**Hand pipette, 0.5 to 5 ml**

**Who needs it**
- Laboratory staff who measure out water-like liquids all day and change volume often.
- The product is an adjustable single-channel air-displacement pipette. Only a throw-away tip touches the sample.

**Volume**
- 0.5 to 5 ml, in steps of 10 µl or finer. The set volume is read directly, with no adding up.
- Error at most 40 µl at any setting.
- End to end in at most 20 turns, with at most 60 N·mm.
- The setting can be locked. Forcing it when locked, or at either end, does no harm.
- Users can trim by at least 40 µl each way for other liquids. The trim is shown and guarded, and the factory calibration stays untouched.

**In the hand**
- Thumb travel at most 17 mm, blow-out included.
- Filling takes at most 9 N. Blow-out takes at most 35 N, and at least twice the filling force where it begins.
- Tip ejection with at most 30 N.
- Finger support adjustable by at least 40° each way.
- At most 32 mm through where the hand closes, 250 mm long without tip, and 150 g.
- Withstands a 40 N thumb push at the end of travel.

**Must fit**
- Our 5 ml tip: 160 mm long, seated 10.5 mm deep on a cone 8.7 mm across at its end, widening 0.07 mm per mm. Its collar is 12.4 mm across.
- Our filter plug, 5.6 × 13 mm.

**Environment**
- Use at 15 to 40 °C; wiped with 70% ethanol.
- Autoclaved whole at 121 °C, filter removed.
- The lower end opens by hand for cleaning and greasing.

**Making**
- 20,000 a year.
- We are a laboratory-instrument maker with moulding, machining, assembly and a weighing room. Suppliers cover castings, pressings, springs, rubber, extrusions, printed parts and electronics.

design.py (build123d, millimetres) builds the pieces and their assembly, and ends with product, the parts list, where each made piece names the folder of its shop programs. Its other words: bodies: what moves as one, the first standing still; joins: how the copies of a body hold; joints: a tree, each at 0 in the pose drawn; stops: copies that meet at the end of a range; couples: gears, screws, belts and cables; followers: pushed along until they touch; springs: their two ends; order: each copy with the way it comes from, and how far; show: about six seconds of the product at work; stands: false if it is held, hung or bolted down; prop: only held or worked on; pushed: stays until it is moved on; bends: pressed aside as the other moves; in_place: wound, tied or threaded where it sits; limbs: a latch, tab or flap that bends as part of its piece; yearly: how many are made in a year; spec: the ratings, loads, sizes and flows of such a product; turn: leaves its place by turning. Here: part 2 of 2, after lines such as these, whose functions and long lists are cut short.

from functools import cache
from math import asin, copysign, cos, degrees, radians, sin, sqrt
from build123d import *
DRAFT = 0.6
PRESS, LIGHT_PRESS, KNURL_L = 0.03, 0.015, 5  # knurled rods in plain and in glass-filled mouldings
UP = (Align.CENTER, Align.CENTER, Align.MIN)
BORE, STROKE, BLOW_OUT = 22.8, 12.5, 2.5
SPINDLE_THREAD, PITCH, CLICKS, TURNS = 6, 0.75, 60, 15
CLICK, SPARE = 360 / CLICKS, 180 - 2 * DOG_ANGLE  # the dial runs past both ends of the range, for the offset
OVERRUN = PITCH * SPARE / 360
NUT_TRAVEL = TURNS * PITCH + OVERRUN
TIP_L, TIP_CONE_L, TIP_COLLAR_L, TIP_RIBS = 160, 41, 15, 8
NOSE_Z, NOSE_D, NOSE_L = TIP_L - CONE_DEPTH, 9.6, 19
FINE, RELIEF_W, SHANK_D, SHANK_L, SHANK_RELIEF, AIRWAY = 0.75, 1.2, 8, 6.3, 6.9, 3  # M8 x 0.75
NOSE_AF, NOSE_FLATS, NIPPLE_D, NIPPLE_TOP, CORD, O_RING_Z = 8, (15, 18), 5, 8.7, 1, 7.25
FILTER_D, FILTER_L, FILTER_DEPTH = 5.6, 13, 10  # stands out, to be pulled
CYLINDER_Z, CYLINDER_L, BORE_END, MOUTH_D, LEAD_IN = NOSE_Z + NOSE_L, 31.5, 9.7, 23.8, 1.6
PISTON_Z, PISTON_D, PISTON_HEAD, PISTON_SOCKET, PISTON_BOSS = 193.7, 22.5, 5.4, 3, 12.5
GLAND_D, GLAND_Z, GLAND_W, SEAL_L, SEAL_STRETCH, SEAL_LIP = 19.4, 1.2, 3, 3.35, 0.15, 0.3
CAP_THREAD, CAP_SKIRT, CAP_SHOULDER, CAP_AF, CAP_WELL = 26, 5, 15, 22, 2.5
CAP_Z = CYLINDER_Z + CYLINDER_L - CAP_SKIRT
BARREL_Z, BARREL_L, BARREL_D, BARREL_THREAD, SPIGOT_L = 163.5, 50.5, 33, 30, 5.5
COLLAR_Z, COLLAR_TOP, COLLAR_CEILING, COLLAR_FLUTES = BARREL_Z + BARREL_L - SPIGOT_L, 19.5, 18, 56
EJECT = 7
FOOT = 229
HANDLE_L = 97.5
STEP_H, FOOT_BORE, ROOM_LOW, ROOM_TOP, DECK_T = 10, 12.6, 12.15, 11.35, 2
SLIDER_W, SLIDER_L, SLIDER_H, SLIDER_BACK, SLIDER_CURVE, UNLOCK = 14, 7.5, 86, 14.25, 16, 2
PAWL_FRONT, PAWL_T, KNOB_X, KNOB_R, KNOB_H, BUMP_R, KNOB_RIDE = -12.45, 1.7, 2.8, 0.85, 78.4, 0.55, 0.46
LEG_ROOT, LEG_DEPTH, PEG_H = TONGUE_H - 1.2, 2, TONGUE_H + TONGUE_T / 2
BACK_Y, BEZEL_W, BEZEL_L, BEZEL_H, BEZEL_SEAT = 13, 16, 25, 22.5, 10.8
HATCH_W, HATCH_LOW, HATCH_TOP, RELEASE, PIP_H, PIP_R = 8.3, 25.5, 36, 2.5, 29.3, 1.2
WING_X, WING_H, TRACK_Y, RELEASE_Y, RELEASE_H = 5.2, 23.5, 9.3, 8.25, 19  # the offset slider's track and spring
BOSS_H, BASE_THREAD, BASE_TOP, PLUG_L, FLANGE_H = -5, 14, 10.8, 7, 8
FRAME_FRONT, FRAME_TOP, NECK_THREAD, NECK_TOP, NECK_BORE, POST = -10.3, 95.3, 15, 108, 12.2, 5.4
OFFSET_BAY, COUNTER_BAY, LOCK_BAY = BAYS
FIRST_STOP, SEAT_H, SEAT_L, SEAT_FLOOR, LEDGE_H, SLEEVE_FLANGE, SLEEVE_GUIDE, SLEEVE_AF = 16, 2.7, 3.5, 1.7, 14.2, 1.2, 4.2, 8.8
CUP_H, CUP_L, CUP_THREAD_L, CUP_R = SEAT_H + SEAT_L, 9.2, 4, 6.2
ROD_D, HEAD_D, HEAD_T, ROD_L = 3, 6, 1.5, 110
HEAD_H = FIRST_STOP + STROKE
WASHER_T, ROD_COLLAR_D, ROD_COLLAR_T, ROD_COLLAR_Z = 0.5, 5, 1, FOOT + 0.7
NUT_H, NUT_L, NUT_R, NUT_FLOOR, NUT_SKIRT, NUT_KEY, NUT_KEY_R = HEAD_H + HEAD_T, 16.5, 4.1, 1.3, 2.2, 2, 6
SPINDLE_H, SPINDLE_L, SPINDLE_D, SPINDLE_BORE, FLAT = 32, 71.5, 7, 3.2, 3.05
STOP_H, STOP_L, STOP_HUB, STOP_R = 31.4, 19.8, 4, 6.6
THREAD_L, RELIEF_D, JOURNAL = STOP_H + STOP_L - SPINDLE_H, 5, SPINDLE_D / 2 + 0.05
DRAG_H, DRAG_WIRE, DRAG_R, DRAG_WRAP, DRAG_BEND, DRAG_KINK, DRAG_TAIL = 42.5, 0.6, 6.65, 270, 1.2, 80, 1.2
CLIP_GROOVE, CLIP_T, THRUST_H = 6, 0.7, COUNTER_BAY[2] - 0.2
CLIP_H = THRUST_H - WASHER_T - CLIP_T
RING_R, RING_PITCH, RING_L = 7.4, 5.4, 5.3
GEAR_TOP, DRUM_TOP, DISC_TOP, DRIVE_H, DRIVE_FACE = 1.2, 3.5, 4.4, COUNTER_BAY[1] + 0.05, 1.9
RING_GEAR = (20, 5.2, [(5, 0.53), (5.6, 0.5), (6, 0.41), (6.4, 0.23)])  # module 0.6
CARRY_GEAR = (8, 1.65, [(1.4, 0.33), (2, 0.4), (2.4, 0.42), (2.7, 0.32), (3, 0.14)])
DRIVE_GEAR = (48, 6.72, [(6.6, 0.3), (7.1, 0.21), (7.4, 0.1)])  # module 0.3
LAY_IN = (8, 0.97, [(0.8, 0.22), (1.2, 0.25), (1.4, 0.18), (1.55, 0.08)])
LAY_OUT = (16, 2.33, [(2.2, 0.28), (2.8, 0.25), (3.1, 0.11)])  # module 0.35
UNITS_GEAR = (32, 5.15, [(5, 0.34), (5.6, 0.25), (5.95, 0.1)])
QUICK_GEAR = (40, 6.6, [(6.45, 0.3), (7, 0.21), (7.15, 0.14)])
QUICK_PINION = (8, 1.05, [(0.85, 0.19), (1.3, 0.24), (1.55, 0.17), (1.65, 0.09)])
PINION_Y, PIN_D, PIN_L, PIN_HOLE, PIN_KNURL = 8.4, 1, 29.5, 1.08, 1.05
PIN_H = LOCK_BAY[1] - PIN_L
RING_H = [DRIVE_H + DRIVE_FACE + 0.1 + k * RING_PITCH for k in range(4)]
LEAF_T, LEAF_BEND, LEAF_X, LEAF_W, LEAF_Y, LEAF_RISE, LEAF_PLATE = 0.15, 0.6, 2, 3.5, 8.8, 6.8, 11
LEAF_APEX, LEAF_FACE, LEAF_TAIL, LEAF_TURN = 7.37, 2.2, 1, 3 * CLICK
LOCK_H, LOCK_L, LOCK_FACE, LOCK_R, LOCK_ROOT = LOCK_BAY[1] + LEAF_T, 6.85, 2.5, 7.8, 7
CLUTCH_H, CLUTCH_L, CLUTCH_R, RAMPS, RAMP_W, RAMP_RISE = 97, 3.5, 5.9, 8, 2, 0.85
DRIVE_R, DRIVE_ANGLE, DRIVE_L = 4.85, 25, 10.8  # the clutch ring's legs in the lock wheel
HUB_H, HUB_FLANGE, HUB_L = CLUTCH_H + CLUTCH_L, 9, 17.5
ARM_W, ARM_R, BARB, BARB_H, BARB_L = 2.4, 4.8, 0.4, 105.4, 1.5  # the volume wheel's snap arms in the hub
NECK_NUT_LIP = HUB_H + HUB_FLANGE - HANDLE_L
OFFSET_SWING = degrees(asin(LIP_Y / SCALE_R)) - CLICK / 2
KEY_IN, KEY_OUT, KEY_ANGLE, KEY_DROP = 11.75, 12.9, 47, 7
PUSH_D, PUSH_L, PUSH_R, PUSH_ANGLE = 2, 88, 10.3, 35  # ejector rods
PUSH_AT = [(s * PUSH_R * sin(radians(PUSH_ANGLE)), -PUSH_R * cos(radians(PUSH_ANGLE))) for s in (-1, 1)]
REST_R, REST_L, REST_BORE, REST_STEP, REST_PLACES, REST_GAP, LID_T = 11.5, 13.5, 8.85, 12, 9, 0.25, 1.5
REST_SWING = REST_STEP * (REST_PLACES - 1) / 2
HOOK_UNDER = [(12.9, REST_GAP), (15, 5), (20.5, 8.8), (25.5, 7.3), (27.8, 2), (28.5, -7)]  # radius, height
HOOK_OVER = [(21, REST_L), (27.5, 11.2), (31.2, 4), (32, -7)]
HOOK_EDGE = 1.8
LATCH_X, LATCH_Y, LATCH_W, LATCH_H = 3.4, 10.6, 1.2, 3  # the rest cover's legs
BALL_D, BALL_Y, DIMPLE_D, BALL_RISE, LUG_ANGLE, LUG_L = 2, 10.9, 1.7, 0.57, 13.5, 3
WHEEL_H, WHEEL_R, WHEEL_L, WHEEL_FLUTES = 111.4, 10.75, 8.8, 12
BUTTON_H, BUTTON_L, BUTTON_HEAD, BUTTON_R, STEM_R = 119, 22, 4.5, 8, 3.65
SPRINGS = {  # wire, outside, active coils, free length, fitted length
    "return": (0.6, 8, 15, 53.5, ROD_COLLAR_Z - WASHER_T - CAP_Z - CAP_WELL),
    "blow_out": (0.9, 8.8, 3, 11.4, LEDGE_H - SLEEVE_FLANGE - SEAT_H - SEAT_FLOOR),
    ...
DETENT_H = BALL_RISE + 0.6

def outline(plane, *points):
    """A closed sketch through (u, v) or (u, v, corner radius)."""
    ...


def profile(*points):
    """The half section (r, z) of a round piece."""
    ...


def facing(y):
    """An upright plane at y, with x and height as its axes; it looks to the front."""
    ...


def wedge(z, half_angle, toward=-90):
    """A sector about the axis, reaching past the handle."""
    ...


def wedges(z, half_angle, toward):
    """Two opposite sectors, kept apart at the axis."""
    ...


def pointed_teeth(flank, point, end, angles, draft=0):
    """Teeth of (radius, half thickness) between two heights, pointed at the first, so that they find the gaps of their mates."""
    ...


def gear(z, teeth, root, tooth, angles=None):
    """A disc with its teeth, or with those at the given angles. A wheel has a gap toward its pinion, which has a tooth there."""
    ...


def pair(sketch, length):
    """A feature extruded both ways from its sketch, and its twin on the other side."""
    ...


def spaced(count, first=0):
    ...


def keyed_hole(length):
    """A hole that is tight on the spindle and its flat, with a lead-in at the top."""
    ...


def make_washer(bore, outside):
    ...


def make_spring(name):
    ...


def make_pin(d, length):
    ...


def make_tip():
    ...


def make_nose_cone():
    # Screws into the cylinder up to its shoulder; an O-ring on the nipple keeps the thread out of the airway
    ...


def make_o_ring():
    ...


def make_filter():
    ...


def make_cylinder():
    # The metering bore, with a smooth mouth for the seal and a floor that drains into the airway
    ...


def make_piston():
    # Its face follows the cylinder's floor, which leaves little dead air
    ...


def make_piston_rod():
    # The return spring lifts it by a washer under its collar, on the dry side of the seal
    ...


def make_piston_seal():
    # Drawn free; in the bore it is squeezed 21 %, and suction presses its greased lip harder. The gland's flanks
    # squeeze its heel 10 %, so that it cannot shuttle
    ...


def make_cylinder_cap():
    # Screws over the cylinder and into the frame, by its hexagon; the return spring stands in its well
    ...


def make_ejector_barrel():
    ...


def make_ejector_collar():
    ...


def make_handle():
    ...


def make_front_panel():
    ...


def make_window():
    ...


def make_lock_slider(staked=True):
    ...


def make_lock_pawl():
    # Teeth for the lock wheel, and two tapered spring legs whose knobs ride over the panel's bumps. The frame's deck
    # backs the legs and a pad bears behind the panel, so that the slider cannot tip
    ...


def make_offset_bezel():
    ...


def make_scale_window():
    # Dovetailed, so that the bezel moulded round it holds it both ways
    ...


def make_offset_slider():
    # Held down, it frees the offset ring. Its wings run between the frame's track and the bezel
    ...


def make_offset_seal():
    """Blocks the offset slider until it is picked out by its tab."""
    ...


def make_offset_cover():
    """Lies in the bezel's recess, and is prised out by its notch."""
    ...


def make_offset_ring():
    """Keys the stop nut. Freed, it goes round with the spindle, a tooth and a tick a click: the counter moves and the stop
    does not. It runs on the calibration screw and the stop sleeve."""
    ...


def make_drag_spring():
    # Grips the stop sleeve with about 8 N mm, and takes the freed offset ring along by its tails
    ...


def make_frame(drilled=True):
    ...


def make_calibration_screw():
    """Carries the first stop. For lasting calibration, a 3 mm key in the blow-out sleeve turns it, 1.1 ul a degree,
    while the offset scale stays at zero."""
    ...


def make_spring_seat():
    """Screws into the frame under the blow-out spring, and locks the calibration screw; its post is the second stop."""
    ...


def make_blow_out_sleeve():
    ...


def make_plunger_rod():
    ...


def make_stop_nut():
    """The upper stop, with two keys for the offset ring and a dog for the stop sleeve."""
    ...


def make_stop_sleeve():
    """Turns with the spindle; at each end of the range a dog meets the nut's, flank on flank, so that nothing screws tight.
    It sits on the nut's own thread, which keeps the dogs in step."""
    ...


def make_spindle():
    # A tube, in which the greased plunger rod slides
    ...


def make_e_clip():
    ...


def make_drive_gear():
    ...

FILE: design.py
def make_lay_pinion():
    # Turns the units ring three times as fast as the spindle: 100 ul a turn, a figure a click
    step = RING_H[0] - DRIVE_H
    with BuildPart() as pinion:
        extrude(gear(0, *LAY_IN), step + 0.1)
        extrude(gear(step + 0.1, *LAY_OUT), GEAR_TOP - 0.1)
        Hole(PIN_HOLE / 2)
    return pinion.part


def make_digit_ring(figures, driven, carries, carrier):
    """A drum with a tick for each figure, over the gear that drives it. Each carry is a pair of the carrier's teeth
    over a notch in the locking disc, and takes one figure's turn."""
    teeth, _, tooth = carrier
    step = 360 / teeth
    notches = spaced(carries, 90 - step)
    with BuildPart() as ring:
        extrude(gear(0, *driven), GEAR_TOP)
        with BuildSketch(Plane.XY.offset(GEAR_TOP)):
            Circle(RING_R)
            with PolarLocations(RING_R, figures, -90):
                Rectangle(0.4, 0.3, mode=Mode.SUBTRACT)
        extrude(amount=DRUM_TOP - GEAR_TOP)
        with BuildSketch(Plane.XY.offset(DRUM_TOP)):
            Circle(tooth[-1][0])
            for angle in notches:
                add(wedge(0, step / 2, angle), mode=Mode.SUBTRACT)
        extrude(amount=DISC_TOP - DRUM_TOP)
        extrude(gear(DRUM_TOP, *carrier, [angle + side * step / 2 for angle in notches for side in (-1, 1)]), RING_L - DRUM_TOP)
        Hole(JOURNAL)
    return ring.part


def make_units_ring():
    # Reads 0 and 5 in turn, and carries between each 5 and 0
    return make_digit_ring(20, UNITS_GEAR, 10, QUICK_GEAR)


def make_counter_ring():
    return make_digit_ring(10, RING_GEAR, 1, RING_GEAR)


def make_carry_pinion(driven=CARRY_GEAR):
    # Every other tooth is long, and rides on the locking disc between carries
    length, short, step = RING_PITCH + GEAR_TOP - DRUM_TOP - 0.2, DISC_TOP - DRUM_TOP + 0.1, RING_PITCH - DRUM_TOP
    with BuildPart() as pinion:
        extrude(gear(0, *driven, spaced(4, 45)), short)
        extrude(gear(short, *driven), step - short)
        extrude(gear(step, *CARRY_GEAR), length - step)
        Hole(PIN_HOLE / 2)
    return pinion.part


def make_units_pinion():
    return make_carry_pinion(QUICK_PINION)


def make_pinion_pin():
    # Slides through its drilled seats until the knurl's crests bite
    with BuildPart() as pin:
        add(make_pin(PIN_D, PIN_L))
        with Locations((0, 0, PIN_L - KNURL_L)):
            add(make_pin(PIN_KNURL, KNURL_L))
    return pin.part


def leaf_plate():
    """The click spring's plate, which lies square between the frame's posts, and the root of its leaf."""
    x, y, c, s = LOCK_BAY[0] - 0.05, LEAF_PLATE / 2, cos(radians(LEAF_TURN)), sin(radians(LEAF_TURN))
    corners = [(u * c - v * s, u * s + v * c, 0.5) for u, v in ((-x, y), (-x, -y), (x, -y), (x, y))]
    inner, outer = ((u, (y + u * s) / c, 0.2) for u in (LEAF_X, LEAF_X + LEAF_W))
    return [inner, *corners, outer]


def make_click_spring():
    # A thrust plate under the lock wheel, with a leaf whose round nose lies along the teeth
    t, r, back, side = LEAF_T, LEAF_BEND, LEAF_Y + LEAF_T, LEAF_X + LEAF_W
    apex, skew = LEAF_APEX, t / sqrt(2)
    nose = [(LEAF_X, LEAF_Y), (LEAF_X, back), (back - apex - 2 * skew, back, r + t), (0, apex + 2 * skew, r),
            (skew - LEAF_TAIL, apex + LEAF_TAIL + skew), (-LEAF_TAIL, apex + LEAF_TAIL), (0, apex, r + t), (LEAF_Y - apex, LEAF_Y, r)]
    with BuildPart() as leaf:
        extrude(outline(Plane.YZ, (-10, 0), (back, 0, r + t), (back, LEAF_RISE), (LEAF_Y, LEAF_RISE), (LEAF_Y, t, r), (-10, t)), 11, both=True)
        extrude(outline(Plane.XY, *leaf_plate(), (side, 10), (LEAF_X, 10)), LEAF_RISE, mode=Mode.INTERSECT)
        extrude(outline(Plane.XY.offset(LEAF_RISE - LEAF_FACE / 2), *nose), LEAF_FACE / 2, both=True)
        Hole(SPINDLE_D / 2 + 0.1)
    return leaf.part


def make_lock_wheel():
    # One tooth a click, for the leaf and the pawl
    with BuildPart() as wheel:
        Cone(4.6, 4.7, LOCK_L - LOCK_FACE, align=UP)
        tooth = [(LOCK_ROOT - 0.1, 0.28), (LOCK_R - 0.1, 0.12), (LOCK_R, 0.04)]
        with Locations((0, 0, LOCK_L - LOCK_FACE)):
            Cylinder(LOCK_ROOT, LOCK_FACE, align=UP)
        add(pointed_teeth(tooth, LOCK_L, LOCK_L - LOCK_FACE, spaced(CLICKS, CLICK / 2)))
        with Locations((0, 0, LOCK_L)):
            Cylinder(DRIVE_R, 1, mode=Mode.SUBTRACT)
        with BuildPart(mode=Mode.SUBTRACT):  # slots for the clutch ring's legs
            revolve(profile((DRIVE_R - 0.05, 0), (CLUTCH_R + 0.1, 0), (CLUTCH_R + 0.1, LOCK_L), (DRIVE_R - 0.05, LOCK_L)))
            extrude(wedges(0, DRIVE_ANGLE + 0.3, 90), LOCK_L, mode=Mode.INTERSECT)
        add(keyed_hole(LOCK_L - 0.5), mode=Mode.SUBTRACT)
    return wheel.part


def ramps(z):
    """The clutch's face teeth."""
    with BuildPart() as teeth:
        for angle in spaced(RAMPS, 180 / RAMPS):
            plane = Plane.YZ.rotated((0, 0, angle))
            extrude(outline(plane.offset(3), (-RAMP_W / 2, z), (RAMP_W / 2, z), (0, z + RAMP_RISE)), 4)
    return teeth.part


def make_clutch_ring():
    # Its ramps give way when the counter is locked or at its end. It drives by two legs, far enough out to slide
    # under load
    with BuildPart() as ring:
        Cylinder(CLUTCH_R, CLUTCH_L, align=UP)
        add(ramps(CLUTCH_L))
        Cone(CLUTCH_R, CLUTCH_R - 0.1, CLUTCH_L + 1, align=UP, mode=Mode.INTERSECT)
        Hole(SPINDLE_D / 2 + 0.1)
        with BuildPart():
            revolve(profile((DRIVE_R, 0), (DRIVE_R + 0.12, -DRIVE_L), (CLUTCH_R - 0.12, -DRIVE_L), (CLUTCH_R, 0)))
            extrude(wedges(0, DRIVE_ANGLE, 90), -DRIVE_L, taper=DRAFT, mode=Mode.INTERSECT)
    return ring.part


def arm_slab(top, width):
    """The room that the volume wheel's arms take across the hub, narrowing downward from a height."""
    return outline(Plane.YZ, (-width / 2, top), (0.2 - width / 2, top - 19), (width / 2 - 0.2, top - 19), (width / 2, top))


def make_clutch_hub():
    # Carries the volume wheel, and bears under the neck nut
    catch_h, slot = BARB_H - HUB_H + 0.15, ARM_R + 0.05
    floor = catch_h - BARB_L - 0.4
    with BuildPart() as hub:
        revolve(profile((3.7, 0), (CLUTCH_R + 0.1, 0), (CLUTCH_R, HUB_FLANGE), (5.05, HUB_FLANGE), (4.95, HUB_L), (3.9, HUB_L)))
        add(ramps(0), mode=Mode.SUBTRACT)
        with BuildPart(mode=Mode.SUBTRACT):  # slots for the arms, and windows for their barbs
            extrude(arm_slab(HUB_L, ARM_W + 0.2), 7, both=True)
            side = [(7, floor), (7, catch_h), (slot, catch_h), (slot + 0.05, HUB_FLANGE), (7, HUB_FLANGE), (7, HUB_L)]
            extrude(outline(Plane.XZ, *side, *[(-x, z) for x, z in side[::-1]]), 2, both=True, mode=Mode.INTERSECT)
    return hub.part


# ---------------------------------------------------------------- top

def make_neck_nut():
    # Clamps panel and handle to the frame, and is the finger rest's journal
    thread, lip, r = NECK_THREAD / 2, NECK_NUT_LIP, REST_BORE - 0.1
    with BuildPart() as nut:
        revolve(profile((thread, 0), (r - 0.12, 0), (r, lip), (10.25, lip), (10.25, REST_L), (5.3, REST_L), (5.3, lip),
                        (thread, lip)))
        with Locations((0, 0, REST_L)), GridLocations(20.5, 0, 2, 1):  # for a spanner
            Box(2, 2, 3, mode=Mode.SUBTRACT)
    return nut.part


def make_volume_wheel():
    socket, barb = HUB_H + HUB_L - WHEEL_H, BARB_H - WHEEL_H
    with BuildPart() as wheel:
        revolve(profile((9.4, 0), (WHEEL_R, 0), (WHEEL_R - 0.05, 0.8), (9.4, 6.2, 6), (5.6, WHEEL_L, 2), (3.85, WHEEL_L),
                        (3.85, socket), (5.03, socket), (5.11, 0), (6.2, 0), (6.3, 3.3), (7.3, 3.3)))
        with BuildPart(mode=Mode.PRIVATE) as flute:
            with Locations(Location((10.2, 0, 6), (0, -31, 0))):
                Cylinder(2.2, 14)
        with PolarLocations(0, WHEEL_FLUTES, 7):
            add(flute.part, mode=Mode.SUBTRACT)
        with BuildPart():  # two arms drive the hub and snap into it; a firm pull frees them
            revolve(profile((3.85, socket), (3.98, barb - BARB_L), (ARM_R, barb - BARB_L), (ARM_R + BARB, barb - 0.5),
                            (ARM_R + BARB, barb - 0.2), (ARM_R, barb), (ARM_R, 0), (5.5, 0), (5.5, socket)))
            extrude(arm_slab(socket, ARM_W), 6, both=True, mode=Mode.INTERSECT)
    return wheel.part


def make_button():
    socket, rim = HEAD_H + ROD_L - BUTTON_H, BUTTON_L - BUTTON_HEAD
    with BuildPart() as button:
        revolve(profile((ROD_D / 2 + 0.15, 0), (STEM_R - 0.2, 0), (STEM_R, rim + 1.9, 0.6), (6.2, rim + 1.3, 0.6), (6.7, rim),
                        (BUTTON_R, rim, 0.8), (BUTTON_R - 0.1, rim + 2.6, 1.8), (3.5, BUTTON_L, 10), (0, BUTTON_L), (0, socket),
                        ((ROD_D - PRESS) / 2, socket), ((ROD_D - PRESS) / 2, socket - 8)))
    return button.part


def lid_outline(z):
    with BuildSketch(Plane.XY.offset(z)) as sketch:
        with Locations((0, 13)):
            RectangleRounded(15.6, 14, 3)
        Circle(10.45, mode=Mode.SUBTRACT)
    return sketch.sketch


def rest_body():
    with BuildPart() as body:
        with BuildSketch(Plane.XY.offset(-8)):
            with BuildLine():
                arc = CenterArc((0, 0), REST_R + 0.14, 177, 186)
                Polyline(arc @ 1, arc @ 1 + 34 * (arc % 1), arc @ 0 - 34 * (arc % 0), arc @ 0)
            make_face()
        extrude(amount=23, taper=1)
        with BuildSketch(Plane.XZ):
            with BuildLine():
                Spline(*HOOK_UNDER)
                Line(HOOK_UNDER[-1], HOOK_OVER[-1])
                Spline(*HOOK_OVER, tangents=((1, 0), (0.03, -1)))
                Polyline(HOOK_OVER[0], (0, REST_L), (0, REST_GAP), HOOK_UNDER[0])
            make_face()
        revolve(mode=Mode.INTERSECT)
        add(hook_tip_cut(), mode=Mode.SUBTRACT)
        fillet(body.edges().filter_by(GeomType.ELLIPSE), 8)
        back = body.faces().filter_by(GeomType.REVOLUTION).sort_by(Axis.Y)[-1]
        fillet(back.edges().filter_by(GeomType.CIRCLE, reverse=True), HOOK_EDGE)
        under = body.faces().filter_by(GeomType.REVOLUTION).sort_by(SortBy.AREA)[-1]
        fillet(under.edges().filter_by(GeomType.CIRCLE, reverse=True), HOOK_EDGE / 2)
    return body.part


def hook_tip_cut(inset=0):
    """Rounds the hook's end to a tongue."""
    with BuildPart() as cut:
        with BuildSketch(facing(21)):
            with Locations((0, -2)):
                Rectangle(30, 14)
            with Locations((0, 5.5)):
                Circle(10.8 - inset, mode=Mode.SUBTRACT)
        extrude(amount=-16)
    return cut.part


def make_finger_rest():
    ledge, track = REST_L - LID_T, LUG_L + REST_GAP
    with BuildPart() as rest:
        add(rest_body())
        with BuildPart(mode=Mode.SUBTRACT):  # cored root under the cover
            revolve(profile((10.7, 4.2), (12.4, 4.2), (13.5, 6.3), (19, 10.3), (19.2, REST_L), (10.5, REST_L)))
            extrude(outline(Plane.XZ, (-6.8, 2), (6.8, 2), (7, REST_L), (-7, REST_L)), -20, mode=Mode.INTERSECT)
            with Locations((0, BALL_Y, 0)):
                Cone(2.5, 2.3, ledge, align=UP, mode=Mode.SUBTRACT)
        extrude(lid_outline(ledge), LID_T, mode=Mode.SUBTRACT)
        revolve(profile((0, 0), (REST_BORE - 0.02, 0), (REST_BORE - 0.05, track), (REST_BORE + 0.06, ledge), (10.5, ledge),
                        (10.5, REST_L), (0, REST_L)), mode=Mode.SUBTRACT)
        with Locations((0, BALL_Y, 0)):
            Cone(1.26, 1.16, DETENT_H + SPRINGS["detent"][4], align=UP, mode=Mode.SUBTRACT)
        with BuildPart(mode=Mode.SUBTRACT):  # tracks for the panel's stop lugs
            Cylinder(10.3, track, align=UP)
            extrude(wedges(0, REST_SWING + LUG_ANGLE, 0), track, mode=Mode.INTERSECT)
        x = LATCH_X - 0.05  # holes and ledges for the cover's legs
        add(pair(outline(facing(LATCH_Y), (x - 0.6, 0), (x + 1.45, 0), (x + 1.55, ledge), (x - 0.1, ledge), (x, LATCH_H), (x - 0.6, LATCH_H)),
                 LATCH_W + 0.2), mode=Mode.SUBTRACT)
    return rest.part


def make_rest_cover():
    # Closes the finger rest's cored root, and snaps in by two legs
    x, barb = LATCH_X, LATCH_H - REST_L + LID_T - 0.03
    with BuildPart() as cover:
        extrude(lid_outline(0), LID_T)
        add(pair(outline(facing(LATCH_Y), (x, 0), (x, barb), (x - 0.5, barb), (x - 0.5, barb - 0.3), (x + 0.2, barb - 1.5),
                         (x + 0.85, barb - 1.5), (x + 1.3, 0)), LATCH_W))
    return cover.part


def key_inside():
    """The key's hollow side, which clears the finger rest."""
    return profile((0, -KEY_DROP), (KEY_IN - 0.1, -KEY_DROP), (KEY_IN + 0.15, 16), (0, 16))


def key_arch():
    """The arch under the key's front lip."""
    with BuildSketch(facing(-KEY_OUT + 3)) as sketch, Locations((0, EJECT + 1.3 - 30)):
        Circle(30)
    return sketch.sketch


def make_ejector_key():
    with BuildPart() as cap:
        revolve(profile((4, EJECT), (14.2, EJECT), (13.6, 11, 3), (9, REST_L, 5), (4, REST_L)))
        with BuildPart(mode=Mode.SUBTRACT):
            revolve(profile((4, EJECT), (12.8, EJECT), (12.2, 9.8, 2), (8.5, 11.7), (4, 11.7)))
            extrude(wedge(EJECT, 55), 6, taper=2, mode=Mode.INTERSECT)
    with BuildPart() as key:
        add(cap.part.moved(Pos(0, -4)))
        extrude(key_arch(), 12, mode=Mode.SUBTRACT)
        extrude(wedge(EJECT, KEY_ANGLE + 5), 7, taper=2, mode=Mode.INTERSECT)
        with BuildPart():  # stem
            revolve(profile((11, -KEY_DROP), (KEY_OUT - 0.15, -KEY_DROP), (KEY_OUT + 0.05, 12), (11, 12.5)))
            extrude(wedge(-KEY_DROP, KEY_ANGLE - 0.5), 20, taper=-DRAFT, mode=Mode.INTERSECT)
            extrude(outline(Plane.XZ, (-4.3, -8), (4.3, -8), (4.2, -0.2), (-4.2, -0.2)), 15, mode=Mode.SUBTRACT)
        revolve(key_inside(), mode=Mode.SUBTRACT)
        with Locations(*[(x, y, -KEY_DROP) for x, y in PUSH_AT]):  # sockets for the rods
            Cone(1.92, 1.84, KEY_DROP + REST_GAP, align=UP)
            Cylinder((PUSH_D - LIGHT_PRESS) / 2, FLANGE_H + PUSH_L - HANDLE_L + KEY_DROP, align=UP, mode=Mode.SUBTRACT)
        with Locations((0, 0, -0.3)):  # clears the neck nut
            Cylinder(REST_BORE + 0.1, 1, align=UP, mode=Mode.SUBTRACT)
    return key.part


def make_ball():
    with BuildPart() as ball:
        Sphere(BALL_D / 2)
    return ball.part


def up(height, x=0, y=0):
    """A place in the handle."""
    return Location((x, y, FOOT + height))


if __name__ == "__main__":
    counter_ring, pinion, push_rod = make_counter_ring(), make_carry_pinion(), make_pin(PUSH_D, PUSH_L)
    assembly = Compound(children=[
        up(0) * make_frame(),  # Frame-1
        up(0) * make_handle(),  # Handle-1
        up(0) * make_front_panel(),  # Front panel-1
        up(0) * make_window(),  # Window-1
        up(0) * make_lock_slider(),  # Lock slider-1
        up(0) * make_lock_pawl(),  # Lock pawl-1
        up(0) * make_offset_bezel(),  # Offset bezel-1
        up(0) * make_scale_window(),  # Scale window-1
        up(0) * make_offset_slider(),  # Offset slider-1
        up(0) * make_offset_seal(),  # Offset seal-1
        up(0) * make_offset_cover(),  # Offset cover-1
        up(0) * make_offset_ring(),  # Offset ring-1
        up(DRAG_H) * make_drag_spring(),  # Drag spring-1
        up(RELEASE_H, y=RELEASE_Y) * make_spring("slider"),  # Slider spring-1
        up(CUP_H) * make_calibration_screw(),  # Calibration screw-1
        up(SEAT_H) * make_spring_seat(),  # Spring seat-1
        up(SEAT_H + SEAT_FLOOR) * make_spring("blow_out"),  # Blow-out spring-1
        up(LEDGE_H) * make_blow_out_sleeve(),  # Blow-out sleeve-1
        up(HEAD_H) * make_plunger_rod(),  # Plunger rod-1
        up(BUTTON_H) * make_button(),  # Button-1
        up(NUT_H) * make_stop_nut(),  # Stop nut-1
        up(SPINDLE_H) * make_spindle(),  # Spindle-1
        up(STOP_H) * make_stop_sleeve(),  # Stop sleeve-1
        up(CLIP_H) * Rot(0, 0, -90) * make_e_clip(),  # E-clip-1
        up(CLIP_H + CLIP_T) * make_washer(SPINDLE_D + 0.1, 13),  # Thrust washer-1
        up(DRIVE_H) * make_drive_gear(),  # Drive gear-1
        up(DRIVE_H - 0.1, y=PINION_Y) * make_lay_pinion(),  # Lay pinion-1
        up(RING_H[0]) * make_units_ring(),  # Units ring-1
        up(RING_H[0] + DRUM_TOP + 0.05, y=PINION_Y) * make_units_pinion(),  # Units pinion-1
        *[up(h) * counter_ring for h in RING_H[1:]],  # Counter ring
        *[up(h + DRUM_TOP + 0.05, y=PINION_Y) * pinion for h in RING_H[1:3]],  # Carry pinion
        up(PIN_H, y=PINION_Y) * make_pinion_pin(),  # Pinion pin-1
        up(LOCK_BAY[1]) * Rot(0, 0, -LEAF_TURN) * make_click_spring(),  # Click spring-1
        up(LOCK_H) * make_lock_wheel(),  # Lock wheel-1
        up(CLUTCH_H - SPRINGS["clutch"][4]) * make_spring("clutch"),  # Clutch spring-1
        up(CLUTCH_H) * make_clutch_ring(),  # Clutch ring-1
        up(HUB_H) * make_clutch_hub(),  # Clutch hub-1
        up(WHEEL_H) * make_volume_wheel(),  # Volume wheel-1
        up(HANDLE_L) * make_neck_nut(),  # Neck nut-1
        up(HANDLE_L) * make_finger_rest(),  # Finger rest-1
        up(HANDLE_L + REST_L - LID_T) * make_rest_cover(),  # Rest cover-1
        up(HANDLE_L + BALL_RISE, y=BALL_Y) * make_ball(),  # Ball-1
        up(HANDLE_L + DETENT_H, y=BALL_Y) * make_spring("detent"),  # Detent spring-1
        up(HANDLE_L) * make_ejector_key(),  # Ejector key-1
        *[up(FLANGE_H, x, y) * push_rod for x, y in PUSH_AT],  # Ejector rod
        Pos(0, 0, COLLAR_Z) * make_ejector_collar(),  # Ejector collar-1
        Pos(0, 0, BARREL_Z) * make_ejector_barrel(),  # Ejector barrel-1
        Pos(0, 0, CAP_Z + CAP_SHOULDER) * make_spring("ejector"),  # Ejector spring-1
        Pos(0, 0, CAP_Z) * make_cylinder_cap(),  # Cylinder cap-1
        Pos(0, 0, CYLINDER_Z) * make_cylinder(),  # Cylinder-1
        Pos(0, 0, NOSE_Z) * make_nose_cone(),  # Nose cone-1
        Pos(0, 0, CYLINDER_Z + O_RING_Z) * make_o_ring(),  # O-ring-1
        Pos(0, 0, NOSE_Z + FILTER_DEPTH - FILTER_L) * make_filter(),  # Filter-1
        Pos(0, 0, CAP_Z + CAP_WELL) * make_spring("return"),  # Return spring-1
        Pos(0, 0, ROD_COLLAR_Z - WASHER_T) * make_washer(ROD_D + 0.2, 8),  # Rod washer-1
        Pos(0, 0, PISTON_Z) * make_piston(),  # Piston-1
        Pos(0, 0, PISTON_Z + GLAND_Z + (GLAND_W - SEAL_L) / 2) * make_piston_seal(),  # Piston seal-1
        Pos(0, 0, PISTON_Z + PISTON_SOCKET) * make_piston_rod(),  # Piston rod-1
        Pos(0, 0, 0) * make_tip(),  # Tip-1
    ])

DARK, WHITE, RED, BLACK = "#2c2e38 plastic", "#f2f1ec plastic", "#96203a plastic", "#17171a plastic"
BROWN, TAN, STEEL = "#4a4238 plastic", "#b9a889 plastic", "stainless steel"


def made(material, finish, *names, **more):
    return {name: {"folder": name.lower().replace(" ", "_").replace("-", "_"), "material": material, "finish": finish, **more}
            for name in names}


def joint(name, kind, on, limits=None, at=(0, 0, FOOT), axis=(0, 0, 1), **more):
    return {"name": name, "type": kind, "on": on, "moves": name, "at": at, "axis": axis, **({"range": limits} if limits else {}), **more}


def coil(copy, name, base, on, against, y=0):
    return {"copy": copy, "from": [on, [0, y, base]], "to": [against, [0, y, base + SPRINGS[name][4]]]}


def mesh(follows, drive, driven, driver, *between):
    return {"follows": follows, "drive": drive, "ratio": -driver[0] / driven[0], "between": list(between)}


def thread(male, d, pitch, low, high):
    return {"male": male, "d": d, "pitch": pitch, "from": [0, 0, low], "to": [0, 0, high]}


def act(name, moves, start, end, grip, at, by, *curve):
    """What the hand does while the handle is held; forces in N and torques in N mm."""
    return {"act": name, "joint": moves, "from": start, "to": end, "grip": grip, "at": at, "hold": "Handle-1", "by": by,
            "curve": [list(point) for point in curve], "source": "worked"}


def put(way, travel, *copies):
    return {"put": list(copies), "from": way, "travel": travel}


ABOVE, BELOW, FRONT, BACK = [0, 0, 1], [0, 0, -1], [0, -1, 0], [0, 1, 0]
DIAL, FULL_STROKE = [-SPARE, 360 * TURNS + SPARE], STROKE + BLOW_OUT
THUMB, SLIDER_FACE = [0, 0, FOOT + BUTTON_H + BUTTON_L], [0, -SLIDER_BACK - 1.4, FOOT + SLIDER_H + SLIDER_L / 2]
WHEEL_RIM = [WHEEL_R, 0, FOOT + WHEEL_H + 0.5]
STROKE_LOAD = ["Return spring-1", ["Piston seal-1", "Cylinder-1"], "grease"]
TIP_SEAT, LOCK_DETENT, HUB_THRUST = ["Tip-1", "Nose cone-1"], ["Lock pawl-1", "Front panel-1"], ["Clutch hub-1", "Neck nut-1"]
THREADS = {
    "Frame": [thread(False, BASE_THREAD, 1, BOSS_H, BASE_TOP), thread(True, NECK_THREAD, FINE, HANDLE_L - DECK_T, NECK_TOP)],
    "Neck nut": [thread(False, NECK_THREAD, FINE, 0, NECK_NUT_LIP)],
    "Spring seat": [thread(True, BASE_THREAD, 1, 0, SEAT_L)],
    "Calibration screw": [thread(True, BASE_THREAD, 1, 0, CUP_THREAD_L)],
    "Cylinder cap": [thread(False, CAP_THREAD, FINE, 0, CAP_SKIRT),
                     thread(True, BASE_THREAD, 1, FOOT + BOSS_H - CAP_Z, FOOT + BOSS_H - CAP_Z + PLUG_L)],
    "Cylinder": [thread(False, SHANK_D, FINE, 0, SHANK_L + 0.2), thread(True, CAP_THREAD, FINE, CYLINDER_L - CAP_SKIRT - 1, CYLINDER_L)],
    "Nose cone": [thread(True, SHANK_D, FINE, NOSE_L + RELIEF_W, NOSE_L + SHANK_L)],
    "Ejector collar": [thread(True, BARREL_THREAD, 1, 0, SPIGOT_L)],
    "Ejector barrel": [thread(False, BARREL_THREAD, 1, BARREL_L - SPIGOT_L - 0.5, BARREL_L)],
    "Spindle": [thread(True, SPINDLE_THREAD, PITCH, 0, THREAD_L - RELIEF_W)],
    "Stop sleeve": [thread(False, SPINDLE_THREAD, PITCH, STOP_L - STOP_HUB, STOP_L)],
    "Stop nut": [thread(False, SPINDLE_THREAD, PITCH, NUT_FLOOR + 0.3, NUT_L)]}

product = {
    "name": "Adjustable air-displacement pipette, 0.5 to 5 ml",
    "yearly": 20000,
    "pieces": {
        **made("PP-GF30", WHITE, "Handle"),
        **made("PP-GF30", DARK, "Front panel", "Offset bezel", "Ejector key"),
        **made("PP", DARK, "Finger rest", "Rest cover", "Ejector collar"),
        **made("PP", WHITE, "Ejector barrel", "Offset seal"),
        **made("PP", WHITE, "Offset cover", flexible=True),
        **made("PP", BLACK, "Button"),
        **made("PP-GF30", RED, "Volume wheel"),
        **made("PP-GF30", RED, "Lock slider", set=True),
        **made("PPSU", "#cf2a26 plastic", "Offset slider"),
        **made("PPS-GF40", BLACK, "Frame", "Offset ring", "Units ring", "Counter ring"),
        **made("PSU", "clear", "Window", "Scale window"),
        **made("PPS-GF40", BROWN, "Neck nut", "Stop nut", "Stop sleeve", "Calibration screw", "Spring seat", "Blow-out sleeve",
               "Drive gear", "Clutch hub", "Cylinder cap", "Piston"),
        **made("PEEK", TAN, "Lock pawl", "Lock wheel", "Clutch ring", "Lay pinion", "Units pinion", "Carry pinion"),
        **made("PVDF", BLACK, "Cylinder"),
        **made("rubber EPDM", "black rubber", "Piston seal"),
        **made("stainless steel 316", "chrome", "Nose cone"),
        **made("stainless steel 303", STEEL, "Spindle"),
        **made("stainless steel 304", STEEL, "Plunger rod", "Piston rod", "Ejector rod", "Pinion pin", "Return spring",
               "Blow-out spring", "Ejector spring", "Clutch spring", "Detent spring", "Slider spring"),
        **made("stainless spring steel 301", STEEL, "Click spring", flexible=True),
        **made("stainless spring steel 301", STEEL, "Drag spring"),
        "Tip": {"bought": "5 ml tip, 160 long", "material": "PP medical", "finish": "clear", "grams": 2.1, "prop": True},
        "E-clip": {"bought": "DIN6799 6", "finish": STEEL},
        "Thrust washer": {"bought": "shim washer DIN 988 7 x 13 x 0.5", "material": "stainless steel 304", "finish": STEEL, "grams": 0.4},
        "Rod washer": {"bought": "flat washer 3.2 x 8 x 0.5", "material": "stainless steel 304", "finish": STEEL, "grams": 0.2},
        "O-ring": {"bought": "ORING 5x1", "material": "rubber EPDM", "finish": "black rubber"},
        "Ball": {"bought": "BALL 2", "finish": STEEL},
        "Filter": {"bought": "porous PE pipette filter 5.6 x 13", "material": "HDPE", "finish": WHITE, "grams": 0.1},
    },
    "stands": False,
    "bodies": {
        "frame": ["Frame-1"],
        "volume": ["Spindle-1", "E-clip-1", "Stop sleeve-1", "Drive gear-1", "Lock wheel-1", "Clutch spring-1"],
        "clutch": ["Clutch ring-1"], "wheel": ["Clutch hub-1", "Volume wheel-1"],
        "lay": ["Lay pinion-1"], "units": ["Units ring-1"], "units carry": ["Units pinion-1"], "tens": ["Counter ring-1"],
        "first carry": ["Carry pinion-1"], "hundreds": ["Counter ring-2"],
        "second carry": ["Carry pinion-2"], "thousands": ["Counter ring-3"],
        "offset": ["Offset ring-1", "Drag spring-1"], "stop": ["Stop nut-1"], "plunger": ["Plunger rod-1", "Button-1"],
        "piston": ["Piston-1", "Piston seal-1", "Piston rod-1", "Rod washer-1"], "blow-out": ["Blow-out sleeve-1"],
        "lock": ["Lock slider-1", "Lock pawl-1"],
        "rest": ["Finger rest-1", "Rest cover-1", "Detent spring-1"], "ball": ["Ball-1"],
        "key": ["Ejector key-1", "Ejector rod-1", "Ejector rod-2"], "ejector": ["Ejector collar-1", "Ejector barrel-1"],
        "tip": ["Tip-1"], "cover": ["Offset cover-1"], "seal": ["Offset seal-1"], "release": ["Offset slider-1"]},
    "joins": [
        ["Button-1", "Plunger rod-1", "press"], ["Piston rod-1", "Piston-1", "press"],
        ["Ejector rod-1", "Ejector key-1", "press"], ["Ejector rod-2", "Ejector key-1", "press"],
        ["Filter-1", "Nose cone-1", "press"], ["Volume wheel-1", "Clutch hub-1", "snap"], ["Lock slider-1", "Lock pawl-1", "stake"],
        ["Lock wheel-1", "Spindle-1", "press"], ["Drive gear-1", "Spindle-1", "press"], ["Pinion pin-1", "Frame-1", "press"],
        ["Offset bezel-1", "Scale window-1", "overmould"], ["Offset bezel-1", "Handle-1", "snap"], ["Rest cover-1", "Finger rest-1", "snap"],
        # Both are screwed tight on a shoulder; a heat-resistant thread locker, which a spanner undoes, secures them
        ["Neck nut-1", "Frame-1", "glue"], ["Stop sleeve-1", "Spindle-1", "glue"]],
    "joints": [
        joint("lock", "slide", "frame", [0, UNLOCK], holds_by=["Lock pawl-1", "Front panel-1"]),
        joint("volume", "hinge", "frame", DIAL, after={"lock": UNLOCK}, holds_by=["Click spring-1", "Lock wheel-1"]),
        joint("wheel", "hinge", "volume", holds_by=["Clutch ring-1", "Clutch hub-1"]),
        joint("clutch", "slide", "volume", [-RAMP_RISE, 0]),
        joint("lay", "hinge", "frame", at=(0, PINION_Y, FOOT)), joint("units", "hinge", "frame"),
        joint("units carry", "hinge", "frame", at=(0, PINION_Y, FOOT)), joint("tens", "hinge", "frame"),
        joint("first carry", "hinge", "frame", at=(0, PINION_Y, FOOT)), joint("hundreds", "hinge", "frame"),
        joint("second carry", "hinge", "frame", at=(0, PINION_Y, FOOT)), joint("thousands", "hinge", "frame"),
        joint("cover", "slide", "frame", [0, 14], axis=BACK, loose=True, holds_by=["Offset cover-1", "Offset bezel-1"]),
        joint("seal", "slide", "frame", [0, 8], axis=BACK, loose=True, after={"cover": 14}),
        joint("release", "slide", "frame", [-RELEASE, 0], after={"cover": 14, "seal": 8}),
        # The freed ring is turned from the wheel, through the drag spring, and not on its own
        joint("offset", "hinge", "frame", [-OFFSET_SWING, OFFSET_SWING], after={"cover": 14, "seal": 8, "release": -RELEASE},
              holds_by=["Offset slider-1", "Offset ring-1"]),
        joint("stop", "slide", "offset", [-NUT_TRAVEL, OVERRUN]),
        # The range at 5 ml; at a smaller setting it is shorter by as much as the stop has come down
        joint("plunger", "slide", "stop", [-FULL_STROKE, 0], holds_by=["Piston rod-1", "Plunger rod-1"]),
        joint("piston", "slide", "frame", [-FULL_STROKE, OVERRUN]),
        joint("blow-out", "slide", "frame", [-BLOW_OUT, 0]),
        joint("rest", "hinge", "frame", [-REST_SWING, REST_SWING], holds_by=["Ball-1", "Front panel-1"]),
        joint("ball", "slide", "rest", [0, 0.6], (0, BALL_Y, FOOT + HANDLE_L)),
        joint("key", "slide", "frame", [-EJECT, 0], holds_by=["Ejector collar-1", "Ejector rod-1"]),
        joint("ejector", "slide", "frame", [-EJECT, 0]),
        joint("tip", "slide", "frame", [-20, 0], loose=True, holds_by=["Tip-1", "Nose cone-1"])],
    "stops": [
        *[{"joint": "volume", "at": end, "between": ["Stop sleeve-1", "Stop nut-1"]} for end in DIAL],
        *[{"joint": "offset", "at": end, "between": ["Offset ring-1", "Frame-1"]} for end in (-OFFSET_SWING, OFFSET_SWING)],
        {"joint": "plunger", "at": 0, "between": ["Plunger rod-1", "Stop nut-1"]},
        {"joint": "blow-out", "at": -BLOW_OUT, "between": ["Blow-out sleeve-1", "Spring seat-1"]},
        *[{"joint": "lock", "at": end, "between": ["Lock slider-1", "Front panel-1"]} for end in (0, UNLOCK)],
        *[{"joint": "rest", "at": end, "between": ["Finger rest-1", "Front panel-1"]} for end in (-REST_SWING, REST_SWING)],
        {"joint": "key", "at": 0, "between": ["Ejector key-1", "Finger rest-1"]},
        {"joint": "key", "at": -EJECT, "between": ["Ejector key-1", "Front panel-1"]},
        {"joint": "release", "at": 0, "between": ["Offset slider-1", "Offset bezel-1"]},
        {"joint": "release", "at": -RELEASE, "between": ["Offset slider-1", "Frame-1"]}],

    "couples": [
        # Only while the offset slider holds its ring
        {"follows": "stop", "drive": "volume", "ratio": -PITCH / 360, "between": ["Stop nut-1", "Spindle-1"]},
        mesh("lay", "volume", LAY_IN, DRIVE_GEAR, "Lay pinion-1", "Drive gear-1"),
        mesh("units", "lay", UNITS_GEAR, LAY_OUT, "Units ring-1", "Lay pinion-1"),
        mesh("thousands", "second carry", RING_GEAR, CARRY_GEAR, "Counter ring-3", "Carry pinion-2")],
    "limbs": [{"name": name, "of": "Lock pawl-1", "box": [[x - 1, PAWL_FRONT - 0.1, KNOB_H - 1], [x + 1, PAWL_FRONT + LEG_DEPTH + 0.1, LEG_ROOT]],
               "at": [x, PAWL_FRONT + LEG_DEPTH / 2, FOOT + LEG_ROOT], "axis": [0, x / KNOB_X, 0], "range": [0, 6]}
              for name, x in (("left leg", -KNOB_X), ("right leg", KNOB_X))],
    "followers": [
        {"joint": "piston", "between": ["Piston rod-1", "Plunger rod-1"], "toward": 1},
        {"joint": "blow-out", "between": ["Blow-out sleeve-1", "Plunger rod-1"], "toward": 1},
        {"joint": "clutch", "between": ["Clutch ring-1", "Clutch hub-1"], "toward": 1},
        {"joint": "ball", "between": ["Ball-1", "Front panel-1"], "toward": -1},
        {"joint": "ejector", "between": ["Ejector collar-1", "Ejector rod-1"], "toward": 1},
        {"joint": "units carry", "between": ["Units pinion-1", "Units ring-1"], "pushed": True},
        {"joint": "tens", "between": ["Counter ring-1", "Units pinion-1"], "pushed": True},
        {"joint": "first carry", "between": ["Carry pinion-1", "Counter ring-1"], "pushed": True},
        {"joint": "hundreds", "between": ["Counter ring-2", "Carry pinion-1"], "pushed": True},
        {"joint": "second carry", "between": ["Carry pinion-2", "Counter ring-2"], "pushed": True},
        *[{"joint": leg, "between": [leg, "Front panel-1"], "toward": -1} for leg in ("left leg", "right leg")]],
    "bends": [["Click spring-1", "Lock wheel-1"], ["Offset cover-1", "Offset bezel-1"]],
    "springs": [
        coil("Return spring-1", "return", CAP_Z + CAP_WELL, "frame", "piston"),
        coil("Blow-out spring-1", "blow_out", FOOT + SEAT_H + SEAT_FLOOR, "frame", "blow-out"),
        coil("Ejector spring-1", "ejector", CAP_Z + CAP_SHOULDER, "frame", "ejector"),
        coil("Clutch spring-1", "clutch", FOOT + CLUTCH_H - SPRINGS["clutch"][4], "volume", "clutch"),
        coil("Detent spring-1", "detent", FOOT + HANDLE_L + DETENT_H, "ball", "rest", BALL_Y),
        coil("Slider spring-1", "slider", FOOT + RELEASE_H, "frame", "release", RELEASE_Y)],
    # Threaded pieces are screwed in, the seal is stretched on, and the bezel is moulded round its pane
    "order": [
        {"group": "works", "steps": [
            {"put": ["Frame-1"]},
            {"group": "stop", "steps": [{"put": ["Stop sleeve-1"]}, {"put": ["Drag spring-1"], "in_place": "opened"},
                                        put(BELOW, 17, "Stop nut-1"), put(BELOW, 18, "Offset ring-1")]},
            put(FRONT, 25, "@stop"),
            *[put(BACK, 22, copy) for copy in ("Drive gear-1", "Units ring-1", "Counter ring-1", "Counter ring-2", "Counter ring-3",
                                               "Thrust washer-1", "Click spring-1")],
            put(FRONT, 22, "Lock wheel-1"), put(ABOVE, 80, "Spindle-1"), put(BACK, 20, "E-clip-1"),
            # The pinions go in last, with the rings set to the stop's height
            put(BACK, 10, "Lay pinion-1", "Units pinion-1", "Carry pinion-1", "Carry pinion-2"), put(ABOVE, 60, "Pinion pin-1"),
            put(BELOW, 145, "Plunger rod-1"), put(BELOW, 25, "Calibration screw-1"), put(BELOW, 25, "Blow-out sleeve-1"),
            put(BELOW, 22, "Blow-out spring-1"), put(BELOW, 15, "Spring seat-1"), put(BACK, 10, "Slider spring-1")]},
        {"group": "panel", "steps": [
            {"put": ["Front panel-1"]}, put(BACK, 30, "Window-1"), {"put": ["Lock pawl-1"], "path": [[0, 6, 0], [0, 0, -75]]},
            put(FRONT, 10, "Lock slider-1")]},
        {"put": ["Handle-1"]}, {"put": ["@panel"], "path": [[0, -0.3, 3.2], [0, -32, 0]]}, put(BELOW, 145, "@works"),
        {"group": "key", "steps": [{"put": ["Ejector key-1"]}, put(BELOW, 10, "Ejector rod-1", "Ejector rod-2")]}, put(ABOVE, 135, "@key"),
        put(ABOVE, 55, "Clutch spring-1"), put(ABOVE, 55, "Clutch ring-1"), put(ABOVE, 45, "Clutch hub-1"),
        {"group": "rest", "steps": [{"put": ["Finger rest-1"]}, put(ABOVE, 14, "Rest cover-1"), put(BELOW, 12, "Detent spring-1"),
                                    put(BELOW, 5, "Ball-1")]},
        put(ABOVE, 50, "@rest"), put(ABOVE, 45, "Neck nut-1"), put(ABOVE, 36, "Volume wheel-1"), put(ABOVE, 25, "Button-1"),
        {"group": "piston", "steps": [{"put": ["Piston-1"]}, put(BELOW, 6, "Piston seal-1")]},
        {"group": "cylinder", "steps": [{"put": ["Cylinder-1"]}, put(BELOW, 10, "O-ring-1"), put(BELOW, 10, "Nose cone-1")]},
        {"group": "shaft", "steps": [
            {"put": ["Cylinder cap-1"]}, put(ABOVE, 36, "Return spring-1"), put(ABOVE, 5, "Rod washer-1"), put(ABOVE, 36, "Piston rod-1"),
            put(BELOW, 15, "@piston"), put(BELOW, 10, "@cylinder"), put(ABOVE, 55, "Ejector spring-1"), put(ABOVE, 60, "Ejector collar-1")]},
        put(BELOW, 40, "@shaft"), put(BELOW, 66, "Ejector barrel-1"), put(BELOW, 14, "Filter-1"), put(BACK, 10, "Offset slider-1"),
        {"group": "bezel", "steps": [{"put": ["Scale window-1"]}, put(FRONT, 5, "Offset bezel-1")]},
        {"put": ["@bezel"], "turn": {"at": [0, BACK_Y, FOOT + BEZEL_H], "axis": [1, 0, 0], "angle": -20}, "path": [[0, 0.5, 0.8], [0, 10, 0]]},
        put(BACK, 5, "Offset seal-1"), put(BACK, 8, "Offset cover-1"), put(BELOW, 15, "Tip-1")],
    "spec": {
        "size": [BARREL_D, 50, FOOT + BUTTON_H + BUTTON_L - NOSE_Z], "grams": 130,  # without the tip
        "wetted": ["Tip-1"], "meets": ["water", "ethanol", "autoclave"], "range_c": [15, 121],
        "work": [{"drive": "plunger", "by": "finger", "out": "piston", "travel": FULL_STROKE}],
        "loads": [{"joint": "plunger", "newtons": 40}, {"joint": "key", "newtons": 30}],
        "acts": [
            act("knob detent", "rest", 0, REST_STEP, "Finger rest-1", [0, 30, FOOT + HANDLE_L + 3],
                ["Detent spring-1", ["Ball-1", "Front panel-1"]], (0, 60), (1, 107), (3, 55), (6, 10), (9, -25), (11, -70), (REST_STEP, -40)),
            act("unlock volume", "lock", 0, UNLOCK, "Lock slider-1", SLIDER_FACE, [LOCK_DETENT],
                (0, 0.5), (0.4, 3.9), (1, 1.9), (1.7, -0.8), (UNLOCK, 0)),
            act("volume dial", "volume", 0, 5 * CLICK, "Volume wheel-1", WHEEL_RIM,
                ["Return spring-1", "Clutch spring-1", ["Click spring-1", "Lock wheel-1"], ["Stop nut-1", "Spindle-1"], HUB_THRUST,
                 ["Drag spring-1", "Stop sleeve-1"]],
                (0, 28), *[(k * CLICK + at, torque) for k in range(5) for at, torque in ((1, 36), (CLICK - 1, 24))], (5 * CLICK, 28)),
            act("lock volume", "lock", UNLOCK, 0, "Lock slider-1", SLIDER_FACE, [LOCK_DETENT],
                (UNLOCK, 0.5), (1.6, 3.9), (1, 1.9), (0.3, -0.8), (0, 0)),
            act("tip on", "tip", -20, 0, "Tip-1", [6, 0, TIP_L - 5], [TIP_SEAT], (-20, 0), (-0.6, 0), (0, 25)),
            act("plunger first stop", "plunger", 0, -STROKE, "Button-1", THUMB, STROKE_LOAD, (0, 5.4), (-STROKE, 7.7)),
            act("draw up", "plunger", -STROKE, 0, "Button-1", THUMB, STROKE_LOAD, (-STROKE, -5.1), (0, -2.8)),
            act("plunger blow-out", "plunger", 0, -FULL_STROKE, "Button-1", THUMB, ["Blow-out spring-1", *STROKE_LOAD],
                (0, 5.4), (-STROKE, 7.7), (-STROKE - 0.1, 19), (-FULL_STROKE, 28.7)),
            act("tip eject", "key", 0, -EJECT, "Ejector key-1", [0, -10, FOOT + HANDLE_L + REST_L], ["Ejector spring-1", TIP_SEAT],
                (0, 4.3), (-3.5, 6.1), (-3.6, 26), (-4.1, 6.4), (-EJECT, 7.9)),
            act("slip the locked wheel", "wheel", 0, 360 / RAMPS, "Volume wheel-1", WHEEL_RIM,
                ["Clutch spring-1", ["Clutch ring-1", "Clutch hub-1"], HUB_THRUST],
                (0, 81), (10, 99), (13, 18), (33, 18), (37, -29), (45, -24))]},
    "show": [
        {"move": {"plunger": -STROKE}, "seconds": 0.8}, {"move": {"plunger": 0}, "seconds": 1},
        {"move": {"plunger": -FULL_STROKE}, "seconds": 1}, {"move": {"plunger": 0}, "seconds": 0.5},
        {"move": {"lock": UNLOCK}, "seconds": 0.3}, {"move": {"volume": 120}, "seconds": 1.3}, {"move": {"lock": 0}, "seconds": 0.3},
        {"move": {"key": TIP_L - BARREL_Z}, "seconds": 0.3}, {"move": {"key": -EJECT, "tip": -12}, "seconds": 0.3},
        {"move": {"key": 0, "tip": -20}, "seconds": 0.4}],
}
for name, threads in THREADS.items():
    product["pieces"][name]["threads"] = threads
